**Hand-over after the visit to the tank-cleaning integrator**

They fit out one plant at a time: settling tanks and culverts that men now shovel out. They want a remote-controlled tracked crawler that loosens sludge and pumps it away, with a wheeled cabinet that houses its power supply, hose and crawler. We'd build 60 a year.

**In the tank**
- The crawler passes an opening 600 mm wide and 900 mm high, or goes in on a 500 kg hoist.
- It works under up to 20 m of water, in sludge of density up to 1.3, up to 40 m from the cabinet.
- It passes solids to 15 mm. They want 80 m³/h on a near-level discharge, and some flow still at 20 m of lift.
- Discharge is into their 4 inch lay-flat hose, bore 102 mm.
- It raises 30 kg of sludge on its nose, 150 mm clear of the floor, without tipping.
- It travels at 12 m/min or more when not dredging.
- Site rule: nothing over 50 V in the tank. The operator stays at the cabinet and must see the work.

**The cabinet**
- It rides crosswise on a truck bed 2.5 m wide, rolls by hand under a 2.0 m door, and is lifted by a 2 tonne crane, filled and with the crawler inside.
- The crawler leaves it and returns under its own power.
- Supply is a 400 V three-phase 63 A socket; about 20 kW is available.
- An emergency stop halts everything.

**Money and shop**

The integrator adds his own controls and margin, so our works cost should stay near 50,000 euros. He wants standard connections that he can service locally.

We are steel fabricators. There is no money for press tools at this volume. Our edge-finishing machine takes pieces up to 300 mm; anything larger costs bench time.

## Design

**What the tank asks for**

Three cases set the crawler. At 20 m of water every wall sees 0.2 MPa. In sludge of density 1.3 the crawler loses much of its weight, just when 30 kg on its nose tries to tip it. And the slurry pump needs far more power than everything else together.

**Power in the cabinet, pump on the crawler**

A suction pump in the cabinet would keep the crawler light, but suction lifts water less than 10 m, and the brief asks for 20 m. So the pump goes down.

An electric pump motor breaks the 50 V rule. It is also too heavy. The pump needs 40 N m at 2,350 rpm, or 9.8 kW. At the weight per kilowatt of the cabinet's own motor (175 kg for 18.5 kW) that is about 93 kg, hung 170 mm ahead of the front idlers. A hydraulic piston motor weighs 5.7 kg. So the cabinet makes oil pressure, and only 24 V enters the tank, for valves, lamps and camera.

**Reel over the crawler**

Beside the crawler bay, the reel and its drive would add about a metre to a 2.2 m cabinet, too long for the truck. The reel therefore lies above the bay, with the power unit to the right. The price is headroom: when the crawler backs out with its head fully raised, its discharge pipe passes about 56 mm under the wound tether (1,069 less 1,013 mm above ground). The operator should back out with the head just clear of the floor, and raise it before the crawler leaves the ramp's foot, because the ramp rises under the nose. With posts 50 mm shorter the gap would be 6 mm, and the tether's pressurised hoses would be left to his care. A shorter riser won't make up for that: it would bring the discharge hose down on the pump motor's right-hand elbow.

The frame is welded from one section, 50 x 50 x 3 mm tube, on four castors of 550 kg. A chequer-plate ramp hinges at the rear sill and lies at about 13 degrees when down.

**Sharing 17 kW of oil**

Dredging takes 57 L/min for the slurry pump, 5 for the auger and 3 for the tracks at creep. At 65 L/min the 18.5 kW motor could hold about 15 MPa, but it would then draw all 20 kW of the supply, and reel, fan and 24 V supply can add up to 1.5 kW. So the oil pump's power limit is set to 17 kW ((20 - 1.5) x 18.5 / 20 = 17.1), which holds about 13.8 MPa. Estimated losses of 3.1 MPa leave 10.7 MPa at the 23 cm³ pump motor: 23 x 10.7 / 2π = 39 N m, or about 36 after its own losses. That is 4 N m less than the slurry pump needs at 2,350 rpm, so at full load it runs a little slower.

The tether's hoses are DN19. DN16 would raise their estimated loss from 1.2 to about 2.7 MPa and cost the pump about 5 N m. The drum's radius of 170 mm keeps these hoses well over their least bend radius of 100 mm. A wire rope, shorter than the hoses, takes the pull. The reel's drive slips at 450 N m, which is 2.3 kN on the first layer.

**Tracks without gearboxes**

A 250 cm³ orbital motor carries each sprocket on its own shaft. Rated at 360 N m on a pitch radius of 105 mm, it pulls 3.4 kN. Two give 6.9 kN, while the crawler's grip on concrete is about 2.3 kN (389 kg at a friction of 0.6), so the tracks slip first. A geared drive would add cost for force that the ground can't take. The idler slides 20 mm forward for wear and 40 mm back, so that the track can be levered on.

**A head that scrapes, gathers and lifts**

Two auger halves of opposite hand move sludge to the middle, where a throat leads to the pump. Their 160 cm³ motor drives a sealed 1:1 bevel gearbox between them. Relief valves at 13 MPa let the motor reach 160 x 13 / 2π = 331 N m before its losses, or about 300 after them. That leaves the gearbox's 300 N m no margin, so the auger's must be set to 11 MPa (280 N m before losses). The cage has thirty slots, 18 mm wide, and is the only screen: every way behind it is wider.

Two cylinders, bore 40 and rod 22 mm, raise the head by pulling. At the lowest position their lever is 104 mm: 2 x 11.4 kN x 0.104 m, or about 2.4 kN m, at 13 MPa. Head and load need less than 0.6 kN m, even if the head's estimated 109 kg all hung at the auger (1.07 kN x 0.39 m + 0.29 kN x 0.52 m), so tipping sets the limit. Pilot checks under the lift's valve hold the load if the tether fails; a burst hose between them and the cylinders would still let the head drop, so a safe hold is missed. Each cylinder must carry its own pilot-operated check valve, fixed straight to its rod-side port; the pilot lines, and the valves' room beside the auger's hoses, have to be worked out.

**A slurry pump that shows its own wear**

The 180 mm impeller runs at 22 m/s at its rim. Half of u²/g gives about 25 m of head at low flow. It is investment-cast stainless steel, 1 mm above a hard wear plate, in a sand-cast iron volute. A double mechanical seal runs in an oil chamber with two plugs; water in that oil warns of wear before the bearings suffer.

**A dry box at 20 m**

The valves and their board sit in a welded steel body. Its 8 mm side walls span 234 mm: 0.5 x 0.2 x 234² / 8² = 86 MPa, of S235's 235. The 10 mm lid spans 434 mm and reaches about 190 MPa, so it is S355. Floor and rear wall are 15 and 20 mm, more than pressure needs, to keep the tail down.

A cast body would need a large pattern; the cost aim favours laser-cut plate. The gasket rim is faced after welding, because welding distorts it.

**Making sixty a year**

Frames are sawn tube. Panels and plates are laser-cut and folded, and shafts and bosses turned. Only volute, bearing housing and impeller justify patterns. The valve manifold is drilled from aluminium bar. Small cut pieces fit the edge-finishing machine; panels, lid and cage are chamfered separately. Motors, valves, cylinders, gearboxes, tracks, cooler and fittings are bought.

**Hoses, cables and the stop**

Every oil line passes the body in a bulkhead union with a standard 24 degree cone. Hoses to the head hang in loops that follow the lift. In the cabinet the two main hoses run in a steel duct under the floor, and the cables in a tray along the rear top rail. The stop drops the contactors and the 24 V feed to the unloading valve and the crawler, so that the oil pump unloads and the valves centre.

**Assembly and service**

The frame takes the tank, reel and union, then the switchgear, pump set and cooler. The crawler is built separately: chassis and tracks, then valves, then the head on its pins, and last the lift cylinders and the camera. It goes in before the last panels. The cage comes off with nine bolts, the lid with twenty, and the pump with four screws once its pipe and hoses are off.

**Check against the brief**

- Opening 600 x 900 mm: met; 535 mm over the auger's cap bolts, about 805 mm with the head up.
- 500 kg hoist: estimated 389 kg; to be weighed. The sling takes the front ear and tail bar; the side ears are for lashing.
- 20 m depth: the body's plates hold by calculation; seals, glands, lamps and camera to be pressure tested.
- 40 m reach: met for length; 50 m of tether. The drag of tether and full discharge hose has to be worked out against the tracks' grip in sludge.
- 15 mm solids: met; 18 mm slots.
- 80 m³/h, and flow at 20 m: to be tested.
- Lay-flat hose: met for fit; 100 mm tail with a 103 mm bead. The clamp's hold against a blocked line is to be tested.
- 30 kg, 150 mm up: height met, about 190 mm. Tipping in sludge: estimated 169 N m against 243 N m; to be tested.
- 12 m/min: met; 15 m/min, but only creep while dredging.
- 50 V: met; 24 V supply set to 26 V.
- View of the work: one camera, two lamps and a monitor on the cabinet; to be tested in murky water.
- Truck and door: met; 2,210 mm long, 1,842 mm over the lugs. Rolling some 1.5 tonnes by hand is to be tested.
- 2 tonne crane: the pieces add up to about 1,380 kg dry, and oil adds about 150 kg, which makes 1,530 kg; to be weighed. The lugs and the crawler's sling points have to be calculated and proof loaded.
- Leaving and returning: met for drive force (389 kg on 13 degrees needs 0.9 kN of the 6.9); grip on the wet ramp is to be tried, the ramp is to be proof loaded, and the room under the tether to be tried. The ramp's middle rung relies on the welded deck for strength, so the two must first be calculated together.
- Supply: current met, under 40 A of the socket's 63. Power isn't shown yet, and is to be measured: with the oil pump limited to 17 kW its motor draws about 18.4 kW (17 x 20 / 18.5), and reel, fan and 24 V supply can add up to 1.5 kW, so 19.9 kW in all, which leaves these estimates no room for error. If more than 20 kW is measured, the limit must come down. The limit costs the slurry pump about 4 N m; its flow and lift are to be tested at that setting.
- Emergency stop: met in the circuit; to be tested.
- 50,000 euros: not costed; bought parts and shop hours must be added up before release. Direct track drives, welded plate, one frame section and only three castings serve it.
- Standard connections: met for oil (ISO 8434-1 cones, ISO 4401 valves) and mains (IEC 60309).

Still open: the auger passes about 53 mm above the floor, so a scraper must lift the bottom layer to it; how well they loosen settled sludge is to be tried. The parked crawler's nose stands about 150 mm out of the cabinet, and the ramp folds fully in only when the crawler is out. So the crawler isn't fully housed: the frame must be deepened, by 150 mm at the front alone, or the integrator asked to accept both overhangs. Large weldments still need their edges dressed by hand.

The model that follows still has no valves on the lift cylinders, and that holds up its release.

design.py (build123d, millimetres) builds the pieces and their assembly, and ends with product, the parts list, where each made piece names the folder of its shop programs. Its other words: bodies: what moves as one, the first standing still; joins: how the copies of a body hold; joints: a tree, each at 0 in the pose drawn; loose: taken away before the rest moves; loops: pins that close a linkage; couples: gears, screws, belts and cables; cables: drawn only; order: each copy with the way it comes from, and how far; show: about six seconds of the product at work; slings: cloth or cord fast to two bodies; yearly: how many are made in a year; spec: the ratings, loads, sizes and flows of such a product; drives: what moves each axis; tools: tool points with their payload; unit: two parts of one bought reducer or screw; tolerances: datums, sizes and fits that matter, by piece. Part 1 of 7:

FILE: design.py
"""Tracked sludge dredging robot, 500 mm size, parked in its hose and power cabinet."""
import math
from collections import namedtuple
from functools import cache

from build123d import *
from build123d import SkipClean


UP, DOWN, LEFT, RIGHT, FRONT, BACK = (0, 0, 1), (0, 0, -1), (-1, 0, 0), (1, 0, 0), (0, -1, 0), (0, 1, 0)
SIDES = (-1, 1)
ON_BASE = (Align.CENTER, Align.CENTER, Align.MIN)
HANGING = (Align.CENTER, Align.CENTER, Align.MAX)
CUT = Mode.SUBTRACT

# ---- Fasteners and bearings
PITCH = {3: 0.5, 4: 0.7, 5: 0.8, 6: 1, 8: 1.25, 10: 1.5, 12: 1.75, 16: 2}
FINE_PITCH = 1.5  # of hose fittings and glands
CLEAR = {3: 3.2, 4: 4.5, 5: 5.5, 6: 6.6, 8: 9, 10: 11, 12: 13.5, 16: 17.5}
FLATS = {3: 5.5, 4: 7, 5: 8, 6: 10, 8: 13, 10: 16, 12: 18, 16: 24}
HEX_HEAD = {6: 4, 8: 5.3, 10: 6.4, 12: 7.5, 16: 10}
CAP_HEAD = {3: (5.5, 2.5), 4: (7, 3), 5: (8.5, 4), 6: (10, 5), 8: (13, 6), 10: (16, 8), 12: (18, 10)}  # head, key
BUTTON_HEAD = {5: (9.5, 2.75, 3), 6: (10.5, 3.3, 4), 8: (14, 4.4, 5)}  # head, height, key
NUT_HEIGHT = {5: 4.7, 6: 5.2, 8: 6.8, 12: 10.8}
WASHER = {8: (8.4, 16, 1.6), 10: (10.5, 20, 2), 12: (13, 24, 2.5), 16: (17, 30, 3)}
BEARING = {6204: (20, 28.6, 47, 14), 6205: (25, 33.6, 52, 15)}  # bore, inner ring, outside, width
SEAL_W, SEAL_OVER, SEAL_LIP = 10, 0.3, 0.6  # a cassette seal: its width, its rubber case over the bore (ISO 6194), and how far its lips press on its sleeve
SEAT_OVER, SEAT_UNDER = 0.01, 0.02  # a ground bearing seat is k5, a wheel's bore N7
CIRCLIP_T, CIRCLIP_GROOVE = 1.2, (19, 1.3)  # DIN 471, for a shaft of 20
RIVET_NUT = {5: (7, 12.5, 5.5, 5.6), 6: (9, 14.5, 6.5, 7.2)}  # hole, length, thread's length, neck's bore
RIVET_HEAD = 0.6
CORD, CORD_ROOM = 2, (2.5, 1.55)  # O-rings; width and depth of their recess
KEYWAY = {20: (6, 3.5, 2.8), 25: (8, 4, 3.3), 32: (10, 5, 3.3), 35: (10, 5, 3.3), 48: (14, 5.5, 3.8)}  # DIN 6885: width, depth in shaft and hub
THREAD_L, RUN_OUT = 16, 3.5  # the usual depth of a blind thread; pitches that a blind hole is drilled past its thread
LEAD_IN = 0.5
EDGE_BREAK = 0.3  # on the cut edges that a hand meets, before they are coated
KEEPER_D, KEEPER_T = 34, 4
SUNK_HEAD = 2.24  # ISO 10642: the head over the thread's diameter
SPLINE, SPLINE_PLAY = (25.4, 21.6, 6.35), 0.1  # SAE J499 6B, 1 inch: the hub's outside and bore, and the width of a tooth

# ---- Hoses and their fittings, with 24 degree cones to ISO 8434-1
# All hose is compact hose to EN 857 2SC, of the grade that bends to half that standard's radius: 38 (DN6), 45 (DN10), 85 (DN16) and 100 (DN19) on the inside.
HoseSize = namedtuple("HoseSize", "hose thread flats ferrule port")  # the hose's outside, the cone's thread, the nut's flats, the ferrule's length, the port's thread
SMALL, LEAK, LARGE = HoseSize(13, 14, 17, 24, 14), HoseSize(17, 18, 22, 28, 18), HoseSize(23, 26, 32, 32, 22)  # DN6, DN10, DN16
TETHER = LARGE._replace(hose=27, ferrule=36)  # DN19 on the same cones
MAIN_HOSE, ROPE, CONTROL_CABLE = 30, 6, 10  # DN19 with a thick cover, in the cabinet; the tether's wire rope and cable
OIL_TUBE, TUBE_LEAD, PUMP_TUBE_BEND = (18, 2, 36), 30, 115  # the short main runs in the body are steel tube: outside, wall, bend radius; the straight behind a nut
CLIP_W, CLIP_T, CLIP_LEG = 15, 2, 10.5  # a lined P-clip: its width, its band, and from its screw to what it holds
STUD_FLATS, STUD_HEAD, PORT_DEPTH = {14: 19, 18: 24, 22: 27, 26: 32}, 8, 12
CONE_TIP, NUT_GRIP, FERRULE_START, WALL_UNION_L = 20, 9, 10, 34
TEE_BRANCH, TEE_ARM, BANJO = 42, 22, (48, 18)
GLAND = {16: (18, 21, 6, 8), 20: (24, 24, 7, 11), 32: (36, 31, 8, 20)}  # flats, height, thread's length, the cable that it closes on
ROPE_FORK = (20, 26, 70)  # a swaged fork terminal: over its cheeks, their width, from its pin to its end

# ---- Cabinet frame
LENGTH, DEPTH = 2200, 1200
TUBE, TUBE_WALL, TUBE_R = 50, 3, 5
BASE_Z, TOP_Z = 155, 1770
SILL_Z, HEADER_Z = BASE_Z + TUBE, TOP_Z - TUBE
BASE_RAIL_Z, TOP_RAIL_Z = BASE_Z + TUBE / 2, TOP_Z - TUBE / 2
POST_X, POST_Y = (LENGTH - TUBE) / 2, (DEPTH - TUBE) / 2
INNER_X, INNER_Y = LENGTH / 2 - TUBE, DEPTH / 2 - TUBE
CENTRE_X, BOX_X = 95, -808  # centre posts, door posts
MID_RAIL_Z, END_RAIL_Z, BEAM_Z = 1107, (SILL_Z + HEADER_Z) / 2, 1260  # the beams hold the wound tether 56 over the discharge pipe of a raised head
BAY_W = INNER_X - CENTRE_X - TUBE / 2
KNEE_Z, KNEE_ANGLE, KNEE_T = 1220, 31, 5
BOX_W = BOX_X - TUBE / 2 + INNER_X
BOX_FLOOR_Z, BOX_FLOOR_T = 1280, 3
BOX_SHEET_H = HEADER_Z - BEAM_Z - TUBE / 2
BOX_SHEET_NOTCH = (260, 170)  # round the pillow block
RAIL_TIE_Y, UNDER_TIES_Y, FAN_CABLE = -425, (-160, 250), 11
LUG_T, LUG_W, LUG_H, LUG_Z, LUG_HOLE, LUG_EYE, LUG_STEP = 5, 70, 137, 1705, 26, (36, 102), (35, 31)
ROOF_T, ROOF_H, ROOF_INSET = 2.5, 20, 8
ROOF_SCREWS = [(x, y) for x in (-900, 0, 900) for y in (-572, 572)]
BOSS_D, BOSS_H = 25, ROOF_H - ROOF_T
ROOF_BEAM_X, BEAM_BOLTS, BEAM_PLATE = -394, 78, (120, 50, 12)
RAIL_SLEEVE, SLEEVE_HOLE = (16, 2.5), 16.2  # keeps the beam's bolts from crushing the rail
FLOOR_LEFT, FLOOR_Y, FLOOR_T = -965, 565, 3
BAY_RAILS_X = (FLOOR_LEFT + TUBE / 2, -645, -295, CENTRE_X)
CHEQUER_PITCH, CHEQUER = 50, (30, 8, 1)
FLOOR_Z = SILL_Z + FLOOR_T + CHEQUER[2]
CASTOR_X, CASTOR_Y, CASTOR_D, CASTOR_W, CASTOR_TRAIL = 1015, 500, 125, 44, 38
CASTOR_PAD, CASTOR_PLATE, CASTOR_HOLES = (160, 130, 12), (140, 110, 6), (105, 80)
CASTOR_H = BASE_Z - CASTOR_PAD[2]

# ---- Ways for cables and hoses
TRAY_X, TRAY_W, TRAY_Z, TRAY_T, TRAY_WALLS = (-778, 840), 150, 1670, 1.5, (25, 65)  # along the rear top rail; heights of its front and rear wall
TRAY_FOLDS, TRAY_LIP, TRAY_TIES_X = (70, 280, 460), 15, (-620, -270, 30)  # between the folds the front edge is by turns a wall, and a lip that cables leave over
TRAY_ROWS = {"fan": (420, FAN_CABLE), "reel": (433, 11), "switch": (444, 6), "drain": (458, LEAK.hose), "motor": (480, 20)}  # y, thickness
BOX_SLOT, BOX_SLOT_Y = (94, 36), 452  # the way from the control box into the tray
GROMMET, TRIM = 60, (2, 4)  # a grommet's hole; the thickness of its rubber, and how far its lips reach over the sheet
DUCT, DUCT_T, DUCT_START, DUCT_TURN, DUCT_EAR = (1640, 80, 38), 3, (-840, -165), -12, 50  # guards the two main hoses under the frame
DUCT_ROW, DUCT_TONGUE, DUCT_RISES, RISE_R, RISE_LEAD = 19, (40, 110), (1320, 1560), 135, 17  # where the pressure and the return hose have bent upright; they pass the floor a little before

# ---- Panels and door
PANEL_T, PANEL_FLANGE, PANEL_GAP, PANEL_EAR, PANEL_SCREW = 1.5, 20, 2, 48, 27
TAB, TAB_T = 45, 8
UPPER_H, LOWER_H = HEADER_Z - MID_RAIL_Z - TUBE / 2, MID_RAIL_Z - TUBE / 2 - SILL_Z
END_H, DOOR_H = END_RAIL_Z - TUBE / 2 - SILL_Z, HEADER_Z - BOX_FLOOR_Z
GRILLE_X, GRILLE_Z, GRILLE_BAR = 432, 1362, 16
GRILLE_RINGS, GRILLE_EYE = [(210, 166), (150, 94), (78, 37)], 40
RIB, RIB_LENGTH = (40, 15), 1040
DOOR_X, DOOR_Y, DOOR_Z, DOOR_FLANGE = BOX_X - (TUBE + BOX_W) / 2, -DEPTH / 2 - RIVET_HEAD, BOX_FLOOR_Z + DOOR_H / 2, 15
HINGE_X, HINGE_SPAN, HINGE_LEAF, HINGE_KNUCKLE, HINGE_HOLES = 1 - INNER_X, 248, (22, 40, 4), 10, (14, 11)
LATCH_X, LATCH_PLATE, LATCH_SCREWS, LATCH_BOSS, LATCH_SQUARE, LATCH_THREAD = -872, (28, 50, 9), 34, 16, 8, 7.5
CAM_REACH, CAM_W, CAM_T, CAM_DEPTH = 56, 20, 3, TUBE + RIVET_HEAD + 0.6

# ---- Controls: the open 400 V devices stand in a fan-cooled metal case behind the door, the sealed ones on the rear panel
CASE, CASE_Y, CASE_WALL, CASE_BACK, CASE_LID = (200, 400, 185), -290, 5, 8, 15
CASE_POSTS, CASE_FEET, CASE_INSERT = (176, 376), (140, 110), 12
CASE_GLANDS = {"mains": (58, 168, 32), "pump": (58, -168, 32), "reel": (-58, 168, 20), "fan": (8, -168, 20), "control": (-42, -168, 20)}  # x, y, thread
CONTROL_PLATE, PLATE_SCREWS, PLATE_BOSS = (176, 290, 3), (150, 268), 10
CONTROLS = {"breaker": (54, 90, 75, 58, 63), "pump contactor": (55, 100, 115, 58, -58), "reel contactor": (60, 80, 90, -58, 68),  # width, height, depth, x, y
            "branch breaker": (54, 80, 75, 1, 68), "supply": (60, 125, 115, -58, -58)}
SWITCHES = {"stop": (72, 80, 55, -55, 15), "isolator": (90, 100, 70, 52, -58), "inlet": (105, 110, 50, -48, -128), "receiver": (100, 70, 45, 45, 33), "monitor": (172, 108, 35, 0, 129)}
ENTRIES = {"stop": (1, 16), "isolator": (2, 30), "inlet": (2, 30), "receiver": (4, 17), "monitor": (1, 16)}  # the glands in their backs: how many, how thick
EARTH_BAR, EARTH_BAR_AT, EARTH_SCREWS, EARTH_PITCH = (54, 12, 22), (1, -75), 40, 10  # five ways, screwed bare onto the control plate
FILTER, FILTER_HOLE, FILTER_SCREWS, FILTER_Y, FILTER_DEPTHS = (110, 110, 14), 90, 90, 125, (50, 12)  # in the lid: the fan blows in below, the air leaves above
BOX_VENTS, BOX_VENT, BOX_VENT_AT = 8, (36, 8), (20, 524)  # slots in the box's floor, before the fan
DEVICE_EDGE, ENTRY_L, ENTRY_GAP = 12, 18, 6
FLOOR_STUDS, PANEL_STUD, DOOR_STUD = [(-980, 440, 90), (-875, 440, 90), (-1025, -520, 0)], (60, -140), (65, -60)  # earth studs; on the box's floor: x, y, turn of the lug
EARTH_STUD, LUG = 12, (11, 2, 20.5, 6.8)  # M6; the ring terminal's width, thickness, reach and barrel

# ---- Ramp
RAMP_X, RAMP_W, RAMP_L, RAMP_ANGLE = (CENTRE_X - POST_X) / 2, 1104, 700, 33
RAMP_TUBE, RAMP_WALL, RAMP_R = 30, 2, 3
EYE_W, EYE_T, EYE_REACH, EYE_HOLE = 40, 8, 26, 12.5
RAMP_SLEEVE, RAMP_HOLE, RAMP_PLAY = 18, 18.5, 1  # the ramp turns on sleeves that its bolts clamp
RAMP_Y, RAMP_Z = DEPTH / 2 + EYE_REACH, BASE_RAIL_Z
RAMP_RUNGS, RAMP_DECK_START = (60, 360, 685), 25
RAMP_EYE, POST_EYE = (650, 31), (616, 720)
CHAIN_LINKS, CHAIN_WIRE, CHAIN_W, CHAIN_SEAT = 25, 5, 10, 3.7

# ---- Reel
PILLOW_H, PILLOW_FOOT, PILLOW_BOLTS, PILLOW_PAD = 69.8, (241, 70, 25), 184, (240, 70, 20)  # UCP212
PILLOW_RING, PILLOW_SHORT, PILLOW_SCREW = (75.6, 65.1), 25.4, 57
REEL_Z = BEAM_Z + TUBE / 2 + PILLOW_PAD[2] + PILLOW_H
RING_X, RING_D, SPOKE, SPOKE_WALL, SPOKES, SPOKE_START = (-735, 20), 670, 25, 2, 6, 40
RING_SWEEP = 359.8  # the gap is the butt weld's
DISC_D, DISC_T, DRUM_D, DRUM_WALL = 360, 10, 340, 4  # the tether's hoses lie 70 over their least bend radius
DRUM_X = RING_X[0] + SPOKE / 2 + DISC_T
DRUM_L = RING_X[1] - RING_X[0] - SPOKE - 2 * DISC_T
DRUM_WINDOW, DRUM_EYE_R = (245, 25), 80  # the hand hole to the tether's fittings: its length, and degrees to each side of the seam
SPINDLE_L, SPINDLE_PORTS, SPINDLE_FLAT = 195, (70, 120, 170), 18  # the union's rotor inside the drum: pressure, return, case drain
STUB_D, STUB_BORE, STUB_L, STUB_SCREW = 60, 46, 152, 144
DRIVE_D, DRIVE_L, DRIVE_KEY, STUB_WASHER = 35, 142, 100, 50
GEAR_W, GEAR_DROP, GEAR_WORM = 140, 103, 90  # worm gearbox size 90
TORQUE_ARM, TORQUE_BUSH, TORQUE_PAD = 200, (45, 25), (60, 40, 20)  # the gearbox hangs on its stub, and leans on a rubber bush
GEAR_X = DRUM_X + DRUM_L + STUB_L + DRIVE_L / 2
UNION_D, UNION_L, UNION_FOOT, UNION_BOLTS, UNION_PORT = 120, 165, 60, 60, 135
UNION_X = DRUM_X - STUB_L
BUFFER, BUFFER_STUD, BUFFER_NUT = (40, 30, 2), 23, 8  # the union follows its stub on rubber: diameter, height, plates
RISER_HOSES_Y = (-208, 0)
TURN_D, TURN_START, TURN_TILT = 54, -660, 2
TURN_R = (266, 256, 284, 276, 302, 306, 304, 280, 300, 288, 236, 248)  # outside of each turn of the tether
TIE = (5, 1.2, 50)  # width, thickness, degrees to each side
TIES = [(0, 172), (1, 208), (2, 200), (3, 163), (4, 186), (5, 157), (7, 218), (8, 196), (9, 183), (10, 176)]  # turn, angle

# ---- Power unit
TANK_X, TANK_Z, TANK, TANK_T, TANK_TOP_T, TANK_LIP = 600, 288, (700, 800, 372), 3, 10, 10
TANK_TOP_Z = TANK_Z + TANK[2] + TANK_TOP_T
TANK_FEET_X, TANK_FOOT, TANK_BOLT_Y, TANK_PAD = (300, 900), (50, 65, 5, 900), 428, (50, 50, 15)
BAFFLE_X, BAFFLE_H, BAFFLE_T = 770, 200, 1.5
DRAIN_BOSS, DRAIN_AT, CASE_DRAIN_AT = (36, 12), (-300, 26), (640, 330)  # in the right wall: y, z; in the top: x, y
HATCH_X, HATCH_HOLE, HATCH_D, HATCH_BOLTS, HATCH_RING_T, HATCH_T = 560, 260, 330, 296, 12, 6  # the cleaning hole in the front
HATCH_GASKET, HATCH_GAP = (316, 276, 4), 3.2  # squeezed by a fifth
MOTOR_X, MOTOR_FLANGE, MOTOR_BOLTS, MOTOR_SPIGOT, MOTOR_SHAFT = 580, (350, 15), 300, 250, (48, 110)  # IEC 180M, B5
MOTOR_D, MOTOR_L, MOTOR_COWL, BELL_L, BELL_HOLE, MOTOR_RING_T = 355, 580, 150, 165, 262, 20
OIL_PUMP, OIL_PUMP_PILOT, OIL_PUMP_BOLTS, OIL_PUMP_SHAFT, OIL_PUMP_PORT = (120, 150, 225), 100, 140, (25, 52), 150  # ISO 3019-2 100 A2
OIL_PUMP_HUB, OIL_PUMP_KEY = 42, 36  # that standard's shaft end E25N: the length in the coupling, and its key
TANK_FITTINGS = {"relief": (335, -300, 80, 110), "filler": (360, 250, 50, 116), "filter": (860, 290, 92, 126), "switch": (520, 330, 32, 64)}  # x, y, hole, bolts apart
RELIEF_PORTS = (19, -22)  # under the block: the pump's hose and the drop pipe
COOLER, COOLER_Y, COOLER_CORE, COOLER_SCREWS, FAN_D, GUARD_WIRES = (430, 420, 175), -400, 80, 125, 380, 12
COOLER_FEET_X, COOLER_FEET_Y, COOLER_BEARER = 232, (-380, -310), 330

# ---- Undercarriage: z from the axle line
ROBOT_X = -470
TRACK_W, TRACK_PITCH, TRACK_LINKS, TRACK_X = 148, 60, 33, 175
TRACK_R, TRACK_CARCASS, TRACK_LUG, TRACK_HOLE, TRACK_HORN = 97, 17, 12, (19, 30), (13, 12, 16)
TEETH, TOOTH, SPROCKET_T = 11, (24, 13, 15), 15
AXLE_Z, IDLER_Y = FLOOR_Z + TRACK_R + TRACK_CARCASS + TRACK_LUG, -228
WHEELBASE = (TRACK_LINKS - TEETH) * TRACK_PITCH / 2
SPROCKET_Y = IDLER_Y + WHEELBASE
ROLLER_R, ROLLERS_Y = 48, (35, 138, 241)
WHEEL_GROOVE, IDLER_HOLES = (54, 18), (6, 40, 106)  # a wheel runs on the unbroken belt on each side of the horns; count, size and circle of the idler's mud holes
ROLLER_Z = ROLLER_R - TRACK_R
WHEEL_W, WHEEL_LAND, AXLE_L, AXLE_THREAD, OIL_WAY = 76, 24, 90, 17, 4
TRACK_BEAM_T, TRACK_BEAM_TOP, TRACK_BEAM_LOW, TRACK_BEAM_Y, TRACK_BEAM_NOSE = 5, 60, -72, (-140, 300), -272
TRACK_BEAM_W = AXLE_L + 2 * TRACK_BEAM_T
IDLER_TRAVEL, BEAM_TOP_FRONT = (20, 40), -100  # forward to take up wear, and back to give the track 80 mm of slack
BULKHEAD_Y, BULKHEAD_T, FORK_H, FORK_REACH = -50, 12, 40, 115
SPANNER_Y, SPANNER_WINDOW = -70, (36, 70)  # to the tension nuts, which stay at the bulkhead while their bolt moves with the fork
FORK_W, FORK_T = AXLE_L - 1, 12
MOTOR_PLATE_X, MOTOR_PLATE_T, MOTOR_PLATE_R = 154, 12, 68
SAE_PILOT, SAE_BOLTS, ORBIT_D, ORBIT_SHAFT = 82.55, 106.4, 86, 25  # SAE A flange
TRAVEL_MOTOR_L, TRAVEL_SHAFT, TRAVEL_KEY, TRAVEL_FLANGE_T, TRAVEL_PORTS = 150, (32, 70), 50, 18, (44, 78)
HUB_D, HUB_SEAT, HUB_L = 64, 56, 58
CROSS_TUBE, CROSS_WALL, CROSS_R, CROSS_Y, CROSS_Z = 60, 4, 6, (-40, 220), 20
STAND_X, STAND_T = 86, 8
GUARD_X, GUARD_T, GUARD_Z, GUARD_Y, GUARD_FLANGE = 251, 3, (-100, 72), (-204, 408), 24
GUARD_BOLTS = [(-25, -9), (5, -45), (175, -9), (205, -45)]
CHEVRONS_Y, CHEVRON, STANDOFF_D, STANDOFF_THREAD = (-135, -175, -215), (22, 30, 11), 20, 14

# ---- Body: y from the cabinet's middle, z from the floor
BODY_Y, BODY_Z, BODY_W, BODY_L, BODY_H = 210, 510, 450, 670, 249
BODY_FLOOR_T, BODY_WALL_T, BODY_REAR_T, BODY_LIP = 15, 8, 20, 4  # for 20 m of water; floor and rear wall also keep the tail down in sludge
BODY_FRONT, BODY_REAR = BODY_Y - BODY_L / 2, BODY_Y + BODY_L / 2
LID_W, LID_L, LID_OPENING, LID_RIM_T, LID_T, LID_BOLT_EDGE = 496, 716, 43, 10, 10, 11
GASKET, GASKET_GROOVE, GASKET_EDGE, GASKET_R = (10, 5), (16, 4), 27, 20  # the lid seats on the rim, and squeezes the band by a fifth
LID_BOLTS = ([(s * (LID_W / 2 - LID_BOLT_EDGE), k * (LID_L - 2 * LID_BOLT_EDGE) / 6) for s in SIDES for k in range(-3, 4)]
             + [(k * (LID_W - 2 * LID_BOLT_EDGE) / 4, s * (LID_L / 2 - LID_BOLT_EDGE)) for s in SIDES for k in (-1, 0, 1)])
LID_EYES = (LID_W - 2 * LID_BOLT_EDGE, (LID_L - 2 * LID_BOLT_EDGE) / 2)  # four tapped holes for eye bolts, which also jack the lid off
HOIST_EAR, HOIST_EARS_Y, HOIST_EAR_Z, HOIST_BEND, HOIST_HOLE = (110, 56, 135, 8), (-25, 445), 600, (45, 12), 24
FRONT_EAR, FRONT_EAR_R, FRONT_EAR_FOOT, FRONT_EAR_T = (-187, 731), 26, 650, 12  # a two-leg sling takes this ear and the tail bar
AUGER_UNION, BASE_UNION, ROD_UNION, LAMP_GLAND = (60, 570), (50, 680), (130, 675), (130, 735)  # in the front wall, each a pair: x, z
LEAK_UNION, LEAK_TURNS, CAMERA_GLAND, CABLE_GLAND = (80, 730), (45, 95), (0, 610), 16  # the turns of the drain hose's elbows at the wall and on the motor
TETHER_UNION, TAIL_UNION, SOCKET_AT, SOCKET, TOW_Z = (105, 690), (-160, 720), (160, 720), (20, 70), 600  # in the rear wall; the connector's thread and length
FLOOR_UNION_Y = 480
TAIL_X, TAIL_T, TAIL_BAR, TAIL_BAR_D, TAIL_BAR_L = 50, 8, (635, 805), 35, 118
TAIL_CLIP = (22, 85)  # on the right cheek, for the control cable
MANIFOLD, MANIFOLD_Y, MANIFOLD_BOLTS = (110, 340, 70), 165, (92, 310)
MANIFOLD_Z = BODY_Z + BODY_FLOOR_T + BOSS_H
VALVES, VALVE_PITCH, FIRST_VALVE_Y, PUMP_VALVE_Y = 4, 50, -35, -100
VALVES_Y = [FIRST_VALVE_Y + k * VALVE_PITCH for k in range(VALVES)]  # auger, lift, left track, right track
VALVE_BOLTS = [(-21.5, -15.5), (19, -16.25), (19, 16.25), (-21.5, 15.5)]  # ISO 4401 size 03
VALVE_AB, VALVE_PT, VALVE_PORT, VALVE_BODY, VALVE_COIL = 8.75, 10.4, 7, (68, 46, 42), (44, 68)
SANDWICH, RELIEF_CARTRIDGE, LIFT_STATION = (100, 46, 40), (22, 52), 1  # the plate under each of these valves; flats and length of a relief's cartridge; which valve is the lift's
STACK_BOLTS, STACK_P, STACK_AB, STACK_T, STACK_PORT = (54, 46), 16.7, (10.3, 1.6), (23.8, -9.5), 11  # the slurry pump's regulator and valve: ISO 4401 size 05
STACK_BODY, STACK_COIL, STACK_GRIP, REGULATOR_H = (102, 70, 80), (60, 85), 38, 50
GALLERY_X, GALLERY_Z, GALLERY_D, SIDE_PORT_Z, PUMP_PORT_Y = 25, 20, 16, 53, PUMP_VALVE_Y + 5
PUMP_UNION = (105, MANIFOLD_Z + SIDE_PORT_Z)  # low on the front wall, so that the pump's hoses bend near the lift's pivot
PORT_TURNS = (225, 90, 90, 90)  # where each valve's fittings point, from the rear upward
BOARD, BOARD_HOLES, BOARD_Y, BOARD_Z, BOARD_BOSS = (140, 90, 2), (130, 80), 400, 680, (7, 12)
COIL_PLUGS, TETHER_PLUG, CAMERA_PLUG = [(11 * k, 36) for k in range(-5, 6)], (-38, -35), (42, -35)  # nine coils, two lamps
COIL_LANES = (135, 125, 115, 105, 0, -10, -20, -30)  # the small coils' leads run astern at these x, beside and between the rows of plugs
LAMP_Y, LAMP_Z, LAMP_D, LAMP_FACE, LAMP_SEAT, LAMP_STUD = -188, 802, 78, 43, (52, 50, 8), 22

# ---- Lift: y and z from the pivot
PIVOT_Y, PIVOT_Z, PIN_D, PIN_HEAD = -285, 527, 20, (30, 4)
LIFT_X, BASE_PIN, PIVOT_R = 180, (35, 152), 27
BRACKET_T, BRACKET_GAP, BRACKET_TOP, BRACKET_HOLES = 8, 36, 188, [(107, 68, 44), (53, 35, 26)]
ARM_T, ARM_GAP, SLEEVE_D, BUSH_D, EAR_R = 6, 22, 36, 25, 22
ARM_W, BUSH_L, GREASE_HOLE = ARM_GAP + 2 * ARM_T, BRACKET_GAP - 1, 5
CYLINDER_BORE, CYLINDER_ROD, CYLINDER_TUBE, CYLINDER_EYE = 40, 22, 50, (36, 20)
CYLINDER_BARREL, CYLINDER_PORTS, CYLINDER_PORT_Z, ROD_END = (32, 222), (50, 180), 34, 84
CYLINDER_CLOSED, CYLINDER_STROKE, BANJO_TURNS = 324, 90, (20, 75)  # the ends of the stroke are the stops of the lift
LIFT_RANGE = (-10, 30)

# ---- Head: y and z from the auger's axis
AUGER_Y, AUGER_Z, HEAD_W, HEAD_SIDE_T = -622, 330, 500, 8
HEAD_IN = HEAD_W / 2 - HEAD_SIDE_T
SHELL_R, SHELL_T, SHELL_WRAP, SHELL_FRONT, THROAT_W, THROAT_FRONT, THROAT_WRAP = 122, 4, 140, -86.2, 172, -50, 125
HEAD_HEEL = [(120, -12), (141, 17), (119, 97), (90, 78)]
HEEL_COVER, HEEL_T = [(96, 79), (117, 93), (138, 18)], 4
SCRAPER_T, SCRAPER_BOLT_X, SCRAPER_BOLTS, SCRAPER_TAB = 6, 227, (23, 105), (30, 24, 8)  # the bolts: from the toe
ROD_PIN, ARM_NOSE = (24, 163), [(-8, 172), (-72, SHELL_R)]
ARM_HOLES, ARM_BELLY = [(132, 117, 44), (207, 146, 24), (279, 173, 24)], [(110, 42), (194, 85)]
CAGE_FOLD, CAGE_LEAN, CAGE_FACES, CAGE_T = (-128, -32), (10.5, 17.5), (170, 129), 3
CAGE_SLOTS, CAGE_PITCH, CAGE_SLOT, CAGE_ROWS = 15, 29.5, 18, [(12, 134), (12, 112)]  # each row: from and to, off the fold; every way behind the slots is wider than they are
CAGE_BOLT_X, CAGE_SIDE_BOLTS, CAGE_TOP_BOLTS, CAGE_TOP_BOLT = 231, [(0, 66), (1, 28), (1, 110)], (-217, 0, 217), 156
STRIP_W, STRIP_T, TOP_BAR_W, TOP_BAR_T = 22, 8, 26, 10
CAP_D, CAP_T, CAP_BOLTS, CAP_BOSS, CAP_TURN, CAP_HOLE = 110, 12, 88, (66, 35), 35, 9.5
CAP_NIPPLE, NIPPLE_THREAD, CAP_WAY, CAP_WAY_R = 225, 8, 4, 15  # the grease goes in at the rim, by a nipple that leans off the side plate, and comes out behind the bearing
DECK_T, DECK_FRONT, CHAMBER_T, CHAMBER_BACK = 10, -66, 4, (285, 55)
DECK_Z = SHELL_R + DECK_T
DECK_WAIST = [(134, 279), (94, 279)]  # behind the volute's ears the deck steps in between the tracks, whose lugs come up to it when the idlers are run forward
BEVEL_D, BEVEL_W, BEVEL_NECK, BEVEL_PILOT, BEVEL_BOLTS, BEVEL_SHAFT = 150, 136, 78, 44, 62, 112
BEVEL_GEAR = (32, 48)  # the gears' pitch cones
AUGER_HUB, AUGER_START, HUB_BORE_L, CROSS_BOLT, CROSS_HOLE = (45, 143), 70, 46, 24, 8.2
FLIGHT_R, FLIGHT, FLIGHT_PITCH, FLIGHT_TURNS, FLIGHT_START, FLIGHT_SPOKE = 77, (35, 6), 100, 1.25, 11, 16
FLIGHT_SPOKES = (15, 155, 295, 435)  # degrees along the flight
MOUNT, MOUNT_T, MOUNT_TOP_T, MOUNT_FRONT, MOUNT_REAR, MOUNT_ARCH = (116, 70), 6, 10, -60, 47, 56
AUGER_FLANGE, AUGER_BOLTS, AUGER_MOTOR_L, AUGER_PORT = (92, 14), 72, 160, (17, 66)
COUPLING_D, AUGER_COUPLING_L, PUMP_COUPLING_L = 40, 58, 53
CAMERA_AT, CAMERA_Z, CAMERA_D, CAMERA_L, CAMERA_FLANGE, CAMERA_BOLTS = (-122, -25), 278, 85, 84, (112, 8), 97
CAMERA_BACK, CAMERA_BORE, CAMERA_PIVOT, WINDOW, WINDOW_OPENING = 18, 64, 9, (78, 6), 54
CAMERA_POST, CAMERA_BASE, YOKE = (30, 82), (130, 5), (24, 4)
CAMERA_RING, WINDOW_PLAY, MODULE_SCREWS, TILT_THREAD = 70, 0.1, 44, 11

# ---- Slurry pump: from where its axis meets the deck
PUMP_Y, INLET_D, WEAR_T = -400, 90, 10
VOLUTE_CENTRE, VOLUTE_R, OUTLET, OUTLET_R = (-6, -6), (120, 130), (90, -112), (47, 60)  # radii inside and outside
VOLUTE_H, VOLUTE_ROOF, VOLUTE_BOSS, VOLUTE_SPIGOT, DRAFT = 75, 10, (170, 85), 138, 2
SPIGOT_LAND, VOLUTE_WEB = 40, (50, 81)  # the length that the pipe clamp grips; width and top of the web to the boss
VOLUTE_EAR_R, VOLUTE_EAR_ANGLES, VOLUTE_EAR, VOLUTE_SEAT = 142, (20, 110, 202, 250), (32, 16), 14
TONGUE = ((111, -42), (124, -30), 7)  # what the cage lets in passes between it and the impeller
HOUSING_L, HOUSING_FLANGE_T, HOUSING_BOLTS, HOUSING_PILOT, VOLUTE_THREAD = 169, 15, 148, (96, 8), 12
HOUSING_SEAT, BEARING_SPAN = 30, 45
SEAL_HEAD, SEAL_SEAT, SEAL_BORE = (40, 22), (42, 8), 28  # a double mechanical seal: diameter and length of its head and of each seat; the bore behind a seat
OIL_ROOM, SEAL_PLATE, SEAL_SPIGOT, SEAL_SCREWS, SEAL_THREAD = (62, 17), (95, 11), (52, 3), 80, 11  # both pairs of faces run in 35 mL of oil: the room's diameter and roof; the plate that shuts it
OIL_PLUG, OIL_PLUGS_AT, OIL_PLUG_Z, OIL_HOLE, OIL_HOLE_R = (8, 1, 8), (45, 135), 25, 5, 28  # thread, pitch, length; one plug fills, the other vents, and water in the oil shows a worn seal
GREASE_ROOM = (41, 51, 84)  # radius, from, to
PUMP_RING, PUMP_RING_AT = (40, 55, 5), (225, 110)  # width, height, wire; degrees round the housing, height on it
IMPELLER_D, IMPELLER_VANES, VANE, IMPELLER_HUB, NOSE_GAP = 180, 4, (8, 42), (38, 29, 63), 1
SHROUD_T, SHROUD_ROOT = 10, 13  # the shroud thickens from its rim to the hub, so that the casting freezes toward its feeder
BACK_VANES, BACK_VANE = 8, (5, 62)  # they take the thrust off the bearings, and lie between the main vanes without crossing them: width, top
PUMP_SHAFT_END, PUMP_SHAFT, PUMP_KEY, PUMP_KEYS = 20, (33, 99, 144, 160, 186), 20, (17, 173)  # ends of its steps
PISTON_MOTOR_BOLTS, PISTON_MOTOR_L, PISTON_PORT_Z, PISTON_HEAD, PISTON_TURN = 62, 178, 138, 78, 20  # its elbows lean forward, so that their hoses hang in wide loops
PIPE_D, PIPE_WALL, RISER_FOOT, RISER_L, RISER_LEAN = 108, 4, 52, 120, 12  # DN100
BEND_R, BEND_ANGLE, BEND_SWING, TAIL_L, PIPE_CLAMP = 125, 90, 7, 56, (122, 74)
TAIL_D, TAIL_BEAD, TAIL_COLLAR, TAIL_NECK = 100, 103, 6, (10, 38)  # for 4 inch lay-flat hose, whose bore is 102


# ======== Sketches, tools and places that many pieces share

def sin(degrees):
    return math.sin(math.radians(degrees))


def cos(degrees):
    return math.cos(math.radians(degrees))


def tan(degrees):
    return math.tan(math.radians(degrees))


def polar(radius, degrees, about=(0, 0)):
    return about[0] + radius * cos(degrees), about[1] + radius * sin(degrees)


def corners(width, height):
    return [(a * width / 2, b * height / 2) for a in SIDES for b in SIDES]


def at(point, z=UP, x=None):
    """A place whose z points the given way; if that is level, its y points up."""
    level = Vector(UP).cross(Vector(z))
    return Location(Plane(point, x or (level if level.length > 1e-6 else RIGHT), z))


def section(*points):
    """Half the section of a round piece, as (radius, z)."""
    return Plane.XZ * Face(Wire.make_polygon(points))


def strip(points, t, r):
    """The edge of sheet t thick whose middle runs through the points, bent at each with the inner radius r."""
    path = [Vector(p) for p in points]
    ways = [(b - a).normalized() for a, b in zip(path, path[1:])]
    across = [Vector(-w.Y, w.X) for w in ways]
    edges, ends = [], []
    for side in (t / 2, -t / 2):
        here = start = path[0] + across[0] * side
        for k in range(1, len(path) - 1):
            hand = math.copysign(1, ways[k - 1].cross(ways[k]).Z)
            middle = (across[k - 1] + across[k]).normalized()
            centre = path[k] + middle * (hand * (r + t / 2) / middle.dot(across[k]))
            arc = [centre + n * (side - hand * (r + t / 2)) for n in (across[k - 1], middle, across[k])]
            edges += [Edge.make_line(here, arc[0]), Edge.make_three_point_arc(*arc)]
            here = arc[2]
        ends.append((start, path[-1] + across[-1] * side))
        edges.append(Edge.make_line(here, ends[-1][1]))
    return Face(Wire.combine(edges + [Edge.make_line(a, b) for a, b in zip(*ends)])[0])


def belt(circles):
    """The outline of a belt round circles (x, y, radius), given anticlockwise."""
    ways = [math.degrees(math.atan2(b[1] - a[1], b[0] - a[0]) - math.acos((a[2] - b[2]) / math.dist(a[:2], b[:2]))) for a, b in zip(circles, circles[1:] + circles[:1])]
    edges = []
    for k, (x, y, r) in enumerate(circles):
        come, go, (u, v, s) = ways[k - 1], ways[k], circles[(k + 1) % len(circles)]
        edges += [Edge.make_three_point_arc(*[polar(r, come + (go - come) % 360 * f, (x, y)) for f in (0, 0.5, 1)]), Edge.make_line(polar(r, go, (x, y)), polar(s, go, (u, v)))]
    return Face(Wire(edges))


def flange(length, t, height):
    """A flange along x that rises from the edge y = 0 of a sheet."""
    with BuildPart() as part:
        extrude(Plane.YZ * strip([(-1, t / 2), (1.5 * t, t / 2), (1.5 * t, height)], t, t), length / 2, both=True)
    return part.part


def tray(width, height, t, depth, ear):
    """A sheet with four flanges, width by height outside; the flanges stop short of the corners by ear."""
    w, h = width - 4 * t, height - 4 * t
    with BuildPart() as part:
        Box(w, h, t, align=ON_BASE)
        for turn, along, out in ((0, w, h), (90, h, w), (180, w, h), (270, h, w)):
            add(Rot(Z=turn) * Pos(Y=out / 2) * flange(along - 2 * ear, t, depth))
    return part.part


def tube(length, size=TUBE, wall=TUBE_WALL, radius=TUBE_R, mitres=(0, 0)):
    """Square tube along z, or round tube if radius is None."""
    with BuildPart() as part:
        with BuildSketch(Plane.XY.offset(-size)):
            if radius:
                RectangleRounded(size, size, radius)
                RectangleRounded(size - 2 * wall, size - 2 * wall, radius - wall, mode=CUT)
            else:
                Circle(size / 2)
                Circle(size / 2 - wall, mode=CUT)
        extrude(amount=length + 2 * size)
        split(bisect_by=Plane((0, 0, 0), z_dir=(-sin(mitres[0]), 0, cos(mitres[0]))), keep=Keep.TOP)
        split(bisect_by=Plane((0, 0, length), z_dir=(-sin(mitres[1]), 0, cos(mitres[1]))), keep=Keep.BOTTOM)
    return part.part


def plate(size, holes=(), d=0, corner=0):
    """A rectangle of plate, on z = 0, with holes of one size."""
    with BuildPart() as part:
        with BuildSketch():
            RectangleRounded(*size[:2], corner) if corner else Rectangle(*size[:2])
            if holes:
                with Locations(*holes):
                    Circle(d / 2, mode=CUT)
        extrude(amount=size[2])
    return part.part


def ring(outside, bore, length, edge=0):
    """A ring or sleeve on z = 0, with its edges broken."""
    with BuildPart() as part:
        Cylinder(outside / 2, length, align=ON_BASE)
        Cylinder(bore / 2, length, align=ON_BASE, mode=CUT)
        if edge:
            chamfer(part.edges().filter_by(GeomType.CIRCLE), edge)
    return part.part


def drilled(d, depth):
    """What a drill takes out below z = 0, with its point."""
    with BuildPart() as part:
        revolve(section((0, 0), (d / 2, 0), (d / 2, -depth), (0, -depth - d / 2 / tan(59))), Axis.Z)
    return part.part


@cache
def tapped(d, depth):
    """What drill and tap take out for a blind thread below z = 0."""
    with BuildPart() as part:
        Cylinder(d / 2, depth, align=HANGING)
        add(drilled(round(d - PITCH[d], 1), depth + RUN_OUT * PITCH[d]))
    return part.part


def countersink(d):
    """The head of a countersunk screw, below z = 0."""
    r = round(SUNK_HEAD * d, 1) / 2
    with BuildPart() as part:
        revolve(section((0, 0), (r, 0), (0, -r)), Axis.Z)
    return part.part


def hexagon(flats, height):
    """A hexagon on z = 0 with its top corners turned off."""
    with BuildPart() as part:
        with BuildSketch():
            RegularPolygon(flats / 2, 6, major_radius=False)
        extrude(amount=height)
        revolve(section((0.49 * flats, height), (0.6 * flats, height), (0.6 * flats, height - 0.09 * flats)), Axis.Z, mode=CUT)
    return part.part


def keyed_bore(d, length):
    """A bore on z = 0 with its keyway toward +x."""
    w, _, deep = KEYWAY[d]
    with BuildPart() as part:
        with BuildSketch():
            Circle(d / 2)
            Rectangle(d / 2 + deep, w, align=(Align.MIN, Align.CENTER))
        extrude(amount=length)
    return part.part


def key(d, length, z):
    """The key of a shaft along z, toward +x, with its middle at z."""
    w, deep, _ = KEYWAY[d]
    with BuildPart() as part:
        with BuildSketch(Plane((d / 2 - deep, 0, z), UP, RIGHT)):
            SlotOverall(length, w)
        extrude(amount=deep + KEYWAY[d][2] - 0.3)
    return part.part


def spline(length, play=0):
    """The six teeth of a splined shaft on z = 0, or without play the room of its hub."""
    outside, bore, width = (size - play for size in SPLINE)
    with BuildPart() as part:
        with BuildSketch():
            with PolarLocations(0, 3, angular_range=180):
                Rectangle(outside, width)
            if play:
                Circle(outside / 2, mode=Mode.INTERSECT)
            Circle(bore / 2)
        extrude(amount=length)
    return part.part


# ======== Standard parts

@cache
def screw(standard, d, length):
    with BuildPart() as part:
        revolve(section((0, 0), (d / 2, 0), (d / 2, 0.6 - length), (d / 2 - 0.6, -length), (0, -length)), Axis.Z)
        if standard == "ISO4017":
            add(hexagon(FLATS[d], HEX_HEAD[d]))
            return part.part
        if standard == "ISO4762":
            (head, socket), top = CAP_HEAD[d], d
            revolve(section((0, 0), (head / 2, 0), (head / 2, 0.9 * d), (head / 2 - 0.1 * d, d), (0, d)), Axis.Z)
        elif standard == "ISO7380":
            head, top, socket = BUTTON_HEAD[d]
            Cylinder(head / 2, top, align=ON_BASE)
            fillet(part.edges().sort_by(Axis.Z)[-1], 0.8 * top)
        elif standard == "ISO10642":
            top, socket = 0, CAP_HEAD[d][1] - 1
            add(countersink(d))
        else:
            top, socket = 0, d / 2
        with BuildSketch(Plane.XY.offset(top)):
            RegularPolygon(socket / 2, 6, major_radius=False)
        extrude(amount=-0.55 * (top or 0.7 * d), mode=CUT)
    return part.part


@cache
def nut(d, locking=False):
    with BuildPart() as part:
        add(hexagon(FLATS[d], NUT_HEIGHT[d]))
        if locking:
            with Locations((0, 0, NUT_HEIGHT[d])):
                Cone(0.47 * FLATS[d], 0.4 * FLATS[d], 0.3 * d, align=ON_BASE)
        Cylinder(d / 2, 4 * d, mode=CUT)
    return part.part


def washer(d):
    return ring(WASHER[d][1], WASHER[d][0], WASHER[d][2])


def inner_ring(number):
    bore, rim, _, width = BEARING[number]
    return ring(rim, bore, width)


def outer_ring(number):
    _, rim, outside, width = BEARING[number]
    with BuildPart() as part:  # with balls and seals, which lie a little deep
        face = outside / 2 - 3.5
        revolve(section((rim / 2 + 0.05, 0.4), (face, 0.4), (face, 0), (outside / 2, 0), (outside / 2, width), (face, width), (face, width - 0.4), (rim / 2 + 0.05, width - 0.4)), Axis.Z)
    return part.part


def mud_seal(number):
    """The case and lips of the cassette seal with the bore and outside of that bearing; the mud is at z = 0."""
    bore, _, outside, _ = BEARING[number]
    r, sleeve = (outside + SEAL_OVER) / 2, bore / 2 + 2
    lips = [point for z in (8.5, 6, 3.5) for point in ((sleeve + 1, z + 1), (sleeve - SEAL_LIP, z), (sleeve + 1, z - 1))]
    with BuildPart() as part:
        revolve(section((r - 3, 0), (r, 0), (r, SEAL_W), (sleeve + 1, SEAL_W), *lips, (sleeve + 1, 2.1), (r - 3, 2.1)), Axis.Z)
    return part.part


def seal_sleeve(number):
    """The hardened sleeve that its lips run on, with the flange that makes its labyrinth."""
    bore, _, outside, _ = BEARING[number]
    with BuildPart() as part:  # it grips by its ribbed rubber bore, which isn't drawn
        revolve(section((bore / 2, 0), (outside / 2 - 3, 0), (outside / 2 - 3, 2), (bore / 2 + 2, 2), (bore / 2 + 2, SEAL_W), (bore / 2, SEAL_W)), Axis.Z)
    return part.part


def o_ring(bore):
    with BuildPart() as part:
        Torus((bore + CORD) / 2, CORD / 2)
    return part.part


def rivet_nut(d):
    """Its head lies on z = 0; drawn before it is set."""
    hole, length, thread, neck = RIVET_NUT[d]
    end = RIVET_HEAD - length
    with BuildPart() as part:
        revolve(section((neck / 2, RIVET_HEAD), (hole / 2 + 0.45, RIVET_HEAD), (hole / 2 + 0.45, 0), (hole / 2 - 0.05, 0), (hole / 2 - 0.05, end), (d / 2, end), (d / 2, end + thread), (neck / 2, end + thread)), Axis.Z)
    return part.part


def make_circlip():
    r, gap, lug, back = CIRCLIP_GROOVE[0] / 2, 3.6, 4, 2.6
    with BuildPart() as part:
        with BuildSketch():
            with Locations((0, 0.2 * back)):
                Circle(r + 0.8 * back)
            with Locations((0, -0.6 * r)):
                Rectangle(gap + 2 * lug, r + lug, align=(Align.CENTER, Align.MAX))
            Circle(r + lug, mode=Mode.INTERSECT)
            Circle(r, mode=CUT)
            Rectangle(gap, 2 * r, align=(Align.CENTER, Align.MAX), mode=CUT)
            with Locations(*[polar(r + lug / 2, s * 19 - 90) for s in SIDES]):
                Circle(1, mode=CUT)  # for the pliers
        extrude(amount=CIRCLIP_T)
    return part.part


def make_grease_nipple():
    with BuildPart() as part:
        add(Rot(Z=30) * hexagon(7, 3))
        revolve(section((0, -5.5), (2.4, -5.5), (3, -4.9), (3, 3), (2.45, 4.4), (2.45, 5.8), (3.25, 6.8), (3.25, 7.9), (1.6, 10.5), (0, 10.5)), Axis.Z)
        with Locations((0, 0, 3)):
            Cylinder(1.25, 8.5, align=HANGING, mode=CUT)
    return part.part


def make_angled_nipple():
    head = section((0, 0), (3, 0), (3, 5), (2.45, 6.4), (2.45, 7.8), (3.25, 8.8), (3.25, 9.9), (1.6, 12.5), (0, 12.5))
    lean = Pos(Z=4.5) * Rot(Y=45)
    with BuildPart() as part:  # DIN 71412 B; its head leans to +x
        revolve(section((0, -5.5), (2.4, -5.5), (3, -4.9), (3, 0), (0, 0)), Axis.Z)
        add(Rot(Z=30) * hexagon(9, 8))
        revolve(lean * head, lean.z_axis)
        with Locations((0, 0, 4.5)):
            Cylinder(1.25, 10, align=HANGING, mode=CUT)
    return part.part


def make_earth_stud():
    with BuildPart() as part:
        revolve(section((0, 0), (3.75, 0), (3.75, 1), (2.7, 1), (2.7, 2), (3, 2), (3, EARTH_STUD - 0.6), (2.4, EARTH_STUD), (0, EARTH_STUD)), Axis.Z)
    return part.part


def make_earth_lug():
    w, t, reach, barrel = LUG
    with BuildPart() as part:  # its wire leaves to +x
        with BuildSketch():
            add(belt([(0, 0, w / 2), (reach - 9, 0, barrel / 2 - 1)]))
            Circle(6.4 / 2, mode=CUT)
        extrude(amount=t)
        add(at((reach - 9, 0, barrel / 2), RIGHT) * ring(barrel, barrel - t, 9))
    return part.part


def make_gland(thread):
    flats, high, length, cable = GLAND[thread]
    with BuildPart() as part:  # drawn done up on its cable
        Cylinder(thread / 2, length, align=HANGING)
        add(hexagon(flats, 4))
        Cylinder(thread / 2, 8, align=ON_BASE)
        add(Pos(Z=8) * hexagon(flats, high - 12))
        with Locations((0, 0, high - 4)):
            Cone(thread / 2, cable / 2 + 2, 4, align=ON_BASE)
        Cylinder(cable / 2 + 0.05, 2 * high, mode=CUT)
    return part.part


def make_tether_connector():
    thread, length = SOCKET
    with BuildPart() as part:  # the socket in its wall, with the plug locked on
        Cylinder(thread / 2, BODY_REAR_T, align=HANGING)
        add(hexagon(GLAND[thread][0], STUD_HEAD))
        revolve(section((0, 0), (10, 0), (10, 14), (15, 14), (15, 40), (11, 43), (7, length), (0, length)), Axis.Z)
    return part.part

def make_rope_fork():
    over, wide, length = ROPE_FORK
    with BuildPart() as part:  # its pin lies along z, its rope leaves to +x
        extrude(belt([(0, 0, wide / 2), (EYE_W / 2 + 8, 0, wide / 2 - 4)]), over / 2, both=True)
        Box(EYE_W + 8, EYE_W, EYE_T + 0.5, mode=CUT)
        Cylinder(EYE_HOLE / 2, over, mode=CUT)
        with Locations(at((length, 0, 0), RIGHT)):
            Cylinder(ROPE, length - EYE_W / 2 - 8, align=HANGING)
    return part.part


def ferrule(hose, length):
    """The sleeve at the end of a hose, on z = 0."""
    with BuildPart() as part:
        Cylinder(hose / 2 + 2.5, length, align=ON_BASE)
        chamfer(part.edges().filter_by(GeomType.CIRCLE), 1.5)
    return part.part


def port_stud(thread, length=PORT_DEPTH - 2):
    with BuildPart() as part:
        Cylinder(thread / 2, length, align=HANGING)
        add(hexagon(STUD_FLATS[thread], STUD_HEAD))
    return part.part


def nipple(line, thread, length):
    """A stud below z = 0, and a cone for a hose's nut above it."""
    with BuildPart() as part:
        add(port_stud(thread, length))
        Cylinder(line.thread / 2, CONE_TIP, align=ON_BASE)
        Cylinder(0.3 * line.hose, 2 * WALL_UNION_L, mode=CUT)
    return part.part


def make_adaptor(line):
    return nipple(line, line.port, PORT_DEPTH - 2)


def make_wall_union(line):
    return nipple(line, line.thread, WALL_UNION_L)


def swivel_nut(line, neck):
    """z = 0 is the tip of the cone that it is screwed onto."""
    with BuildPart() as part:
        add(Pos(Z=-NUT_GRIP) * hexagon(line.flats, NUT_GRIP + 6))
        Cylinder(line.thread / 2, NUT_GRIP, align=HANGING, mode=CUT)
        Cylinder(0.38 * line.hose, neck, align=ON_BASE)
    return part.part


def make_hose_end(line):
    with BuildPart() as part:
        add(swivel_nut(line, FERRULE_START))
        add(Pos(Z=FERRULE_START) * ferrule(line.hose, line.ferrule))
        Cylinder(0.27 * line.hose, FERRULE_START + line.ferrule, align=ON_BASE, mode=CUT)
    return part.part


def elbow_sizes(line, rise=None):
    """How far an elbow rises from its cone, and how far it reaches from there."""
    return rise or line.hose + 8, line.hose + 4 + line.ferrule


def make_hose_elbow(line, rise=None):
    (rise, reach), bend = elbow_sizes(line, rise), line.hose
    with BuildPart() as part:  # it points to +x
        add(swivel_nut(line, rise - bend))
        with BuildSketch(Plane.XY.offset(rise - bend)):
            Circle(0.38 * line.hose)
        revolve(axis=Axis((bend, 0, rise - bend), BACK), revolution_arc=90)
        add(at((bend, 0, rise), RIGHT) * ferrule(line.hose, reach - bend))
    return part.part


def make_tube_nut():
    with BuildPart() as part:  # with its cutting ring; z = 0 is the tip of the cone
        add(Pos(Z=-NUT_GRIP) * hexagon(LARGE.flats, 2 * NUT_GRIP))
        Cylinder(LARGE.thread / 2, NUT_GRIP, align=HANGING, mode=CUT)
        Cylinder(OIL_TUBE[0] / 2, NUT_GRIP, align=ON_BASE, mode=CUT)
    return part.part


def clip_eye(d):
    return d / 2 + CLIP_LEG, d / 2 + CLIP_T


def make_clip(d):
    with BuildPart() as part:  # its screw stands on z, what it holds runs along x; band and lining are drawn as one
        with BuildSketch(Plane.YZ):
            with Locations(clip_eye(d)):
                Circle(d / 2 + CLIP_T)
            with Locations((-CLIP_W / 2, 0)):
                Rectangle(CLIP_W / 2 + clip_eye(d)[0], CLIP_T, align=(Align.MIN, Align.MIN))
            with Locations(clip_eye(d)):
                Circle(d / 2 + 0.05, mode=CUT)
        extrude(amount=CLIP_W / 2, both=True)
        Cylinder(CLEAR[6] / 2, CLIP_T, align=ON_BASE, mode=CUT)
    return part.part


def make_hose_tee():
    with BuildPart() as part:  # one cone points straight on, the other to +x
        add(swivel_nut(SMALL, TEE_BRANCH))
        with Locations((0, 0, TEE_BRANCH)):
            Box(*[SMALL.flats] * 3)
        with Locations(*[at((0, 0, TEE_BRANCH), way) for way in (UP, RIGHT)]):
            Cylinder(SMALL.thread / 2, TEE_ARM, align=ON_BASE)
    return part.part


def make_banjo():
    """A banjo on its hollow bolt; its hose leaves to +x."""
    with BuildPart() as part:
        Cylinder(SMALL.port / 2, PORT_DEPTH - 2, align=HANGING)
        Cylinder(11, 28, align=ON_BASE)
        add(Pos(Z=28) * hexagon(19, 7))
        with Locations(at((0, 0, BANJO[1]), RIGHT)):
            Cylinder(5, 20, align=ON_BASE)
            add(Pos(Z=18) * ferrule(SMALL.hose, BANJO[0] - 18))
    return part.part


# ======== Cabinet frame

def make_corner_post():
    return tube(TOP_Z - BASE_Z)


HINGES_Z = [DOOR_Z + s * HINGE_SPAN / 2 for s in SIDES]


def make_hinge_post():
    with BuildPart() as part:
        add(make_corner_post())
        with Locations(*[at((POST_X + HINGE_X - HINGE_HOLES[0], -TUBE / 2, z + s * HINGE_HOLES[1] - BASE_Z), BACK) for z in HINGES_Z for s in SIDES]):
            Cylinder(RIVET_NUT[5][0] / 2, TUBE_WALL, align=ON_BASE, mode=CUT)
    return part.part


def make_base_rail():
    return tube(2 * INNER_X)


def make_top_rail():
    with BuildPart() as part:
        add(make_base_rail())
        with Locations(*[at((0, 0, INNER_X + ROOF_BEAM_X + s * BEAM_BOLTS / 2), RIGHT) for s in SIDES]):
            Cylinder(SLEEVE_HOLE / 2, TUBE, mode=CUT)
    return part.part


def make_rail_sleeve():
    return tube(TUBE, *RAIL_SLEEVE, None)


def make_cross_rail():
    return tube(2 * INNER_Y)


def make_centre_post():
    return tube(HEADER_Z - SILL_Z)


def make_mid_rail():
    return tube(BAY_W)


def make_door_post():
    return tube(HEADER_Z - KNEE_Z, mitres=(KNEE_ANGLE, 0))


KNEE_L = BOX_W / cos(KNEE_ANGLE)
KNEE_FOOT = KNEE_Z - (TUBE / 2 + BOX_W) * tan(KNEE_ANGLE)  # the brace's underside at the corner post


def make_knee_brace():
    return tube(KNEE_L, mitres=(KNEE_ANGLE, KNEE_ANGLE))


def make_knee_plate():
    high = BOX_FLOOR_Z - BOX_FLOOR_T - KNEE_FOOT - TUBE / cos(KNEE_ANGLE)
    with BuildPart() as part:
        with BuildSketch():
            Polygon((0, 0), (0, -high), (BOX_W, BOX_W * tan(KNEE_ANGLE) - high), (BOX_W, 0), align=None)
        extrude(amount=KNEE_T)
    return part.part


def make_cooler_bearer():
    with BuildPart() as part:
        add(tube(COOLER_BEARER))
        with Locations(*[at((0, TUBE / 2, y + INNER_Y), FRONT) for y in COOLER_FEET_Y]):
            Cylinder(RIVET_NUT[6][0] / 2, TUBE_WALL, align=ON_BASE, mode=CUT)
    return part.part


def make_lifting_lug():
    with BuildPart() as part:
        extrude(strip([(LUG_W, -LUG_T / 2), (-LUG_T / 2, -LUG_T / 2), (-LUG_T / 2, LUG_W)], LUG_T, TUBE_R), LUG_H, dir=UP)
        for wing in (Plane.XZ, Plane.YZ):
            with BuildSketch(wing):
                Polygon((LUG_STEP[0] - 8, 0), (LUG_W, 0), (LUG_W, LUG_STEP[1] + 8), (LUG_W - 8, LUG_STEP[1]), LUG_STEP, (LUG_STEP[0], 8), align=None)
                Polygon((LUG_W, LUG_H - 32), (LUG_W, LUG_H), (LUG_W - 25, LUG_H), align=None)
                with Locations(LUG_EYE):
                    Circle(LUG_HOLE / 2)
            extrude(amount=LUG_T, both=True, mode=CUT)
    return part.part
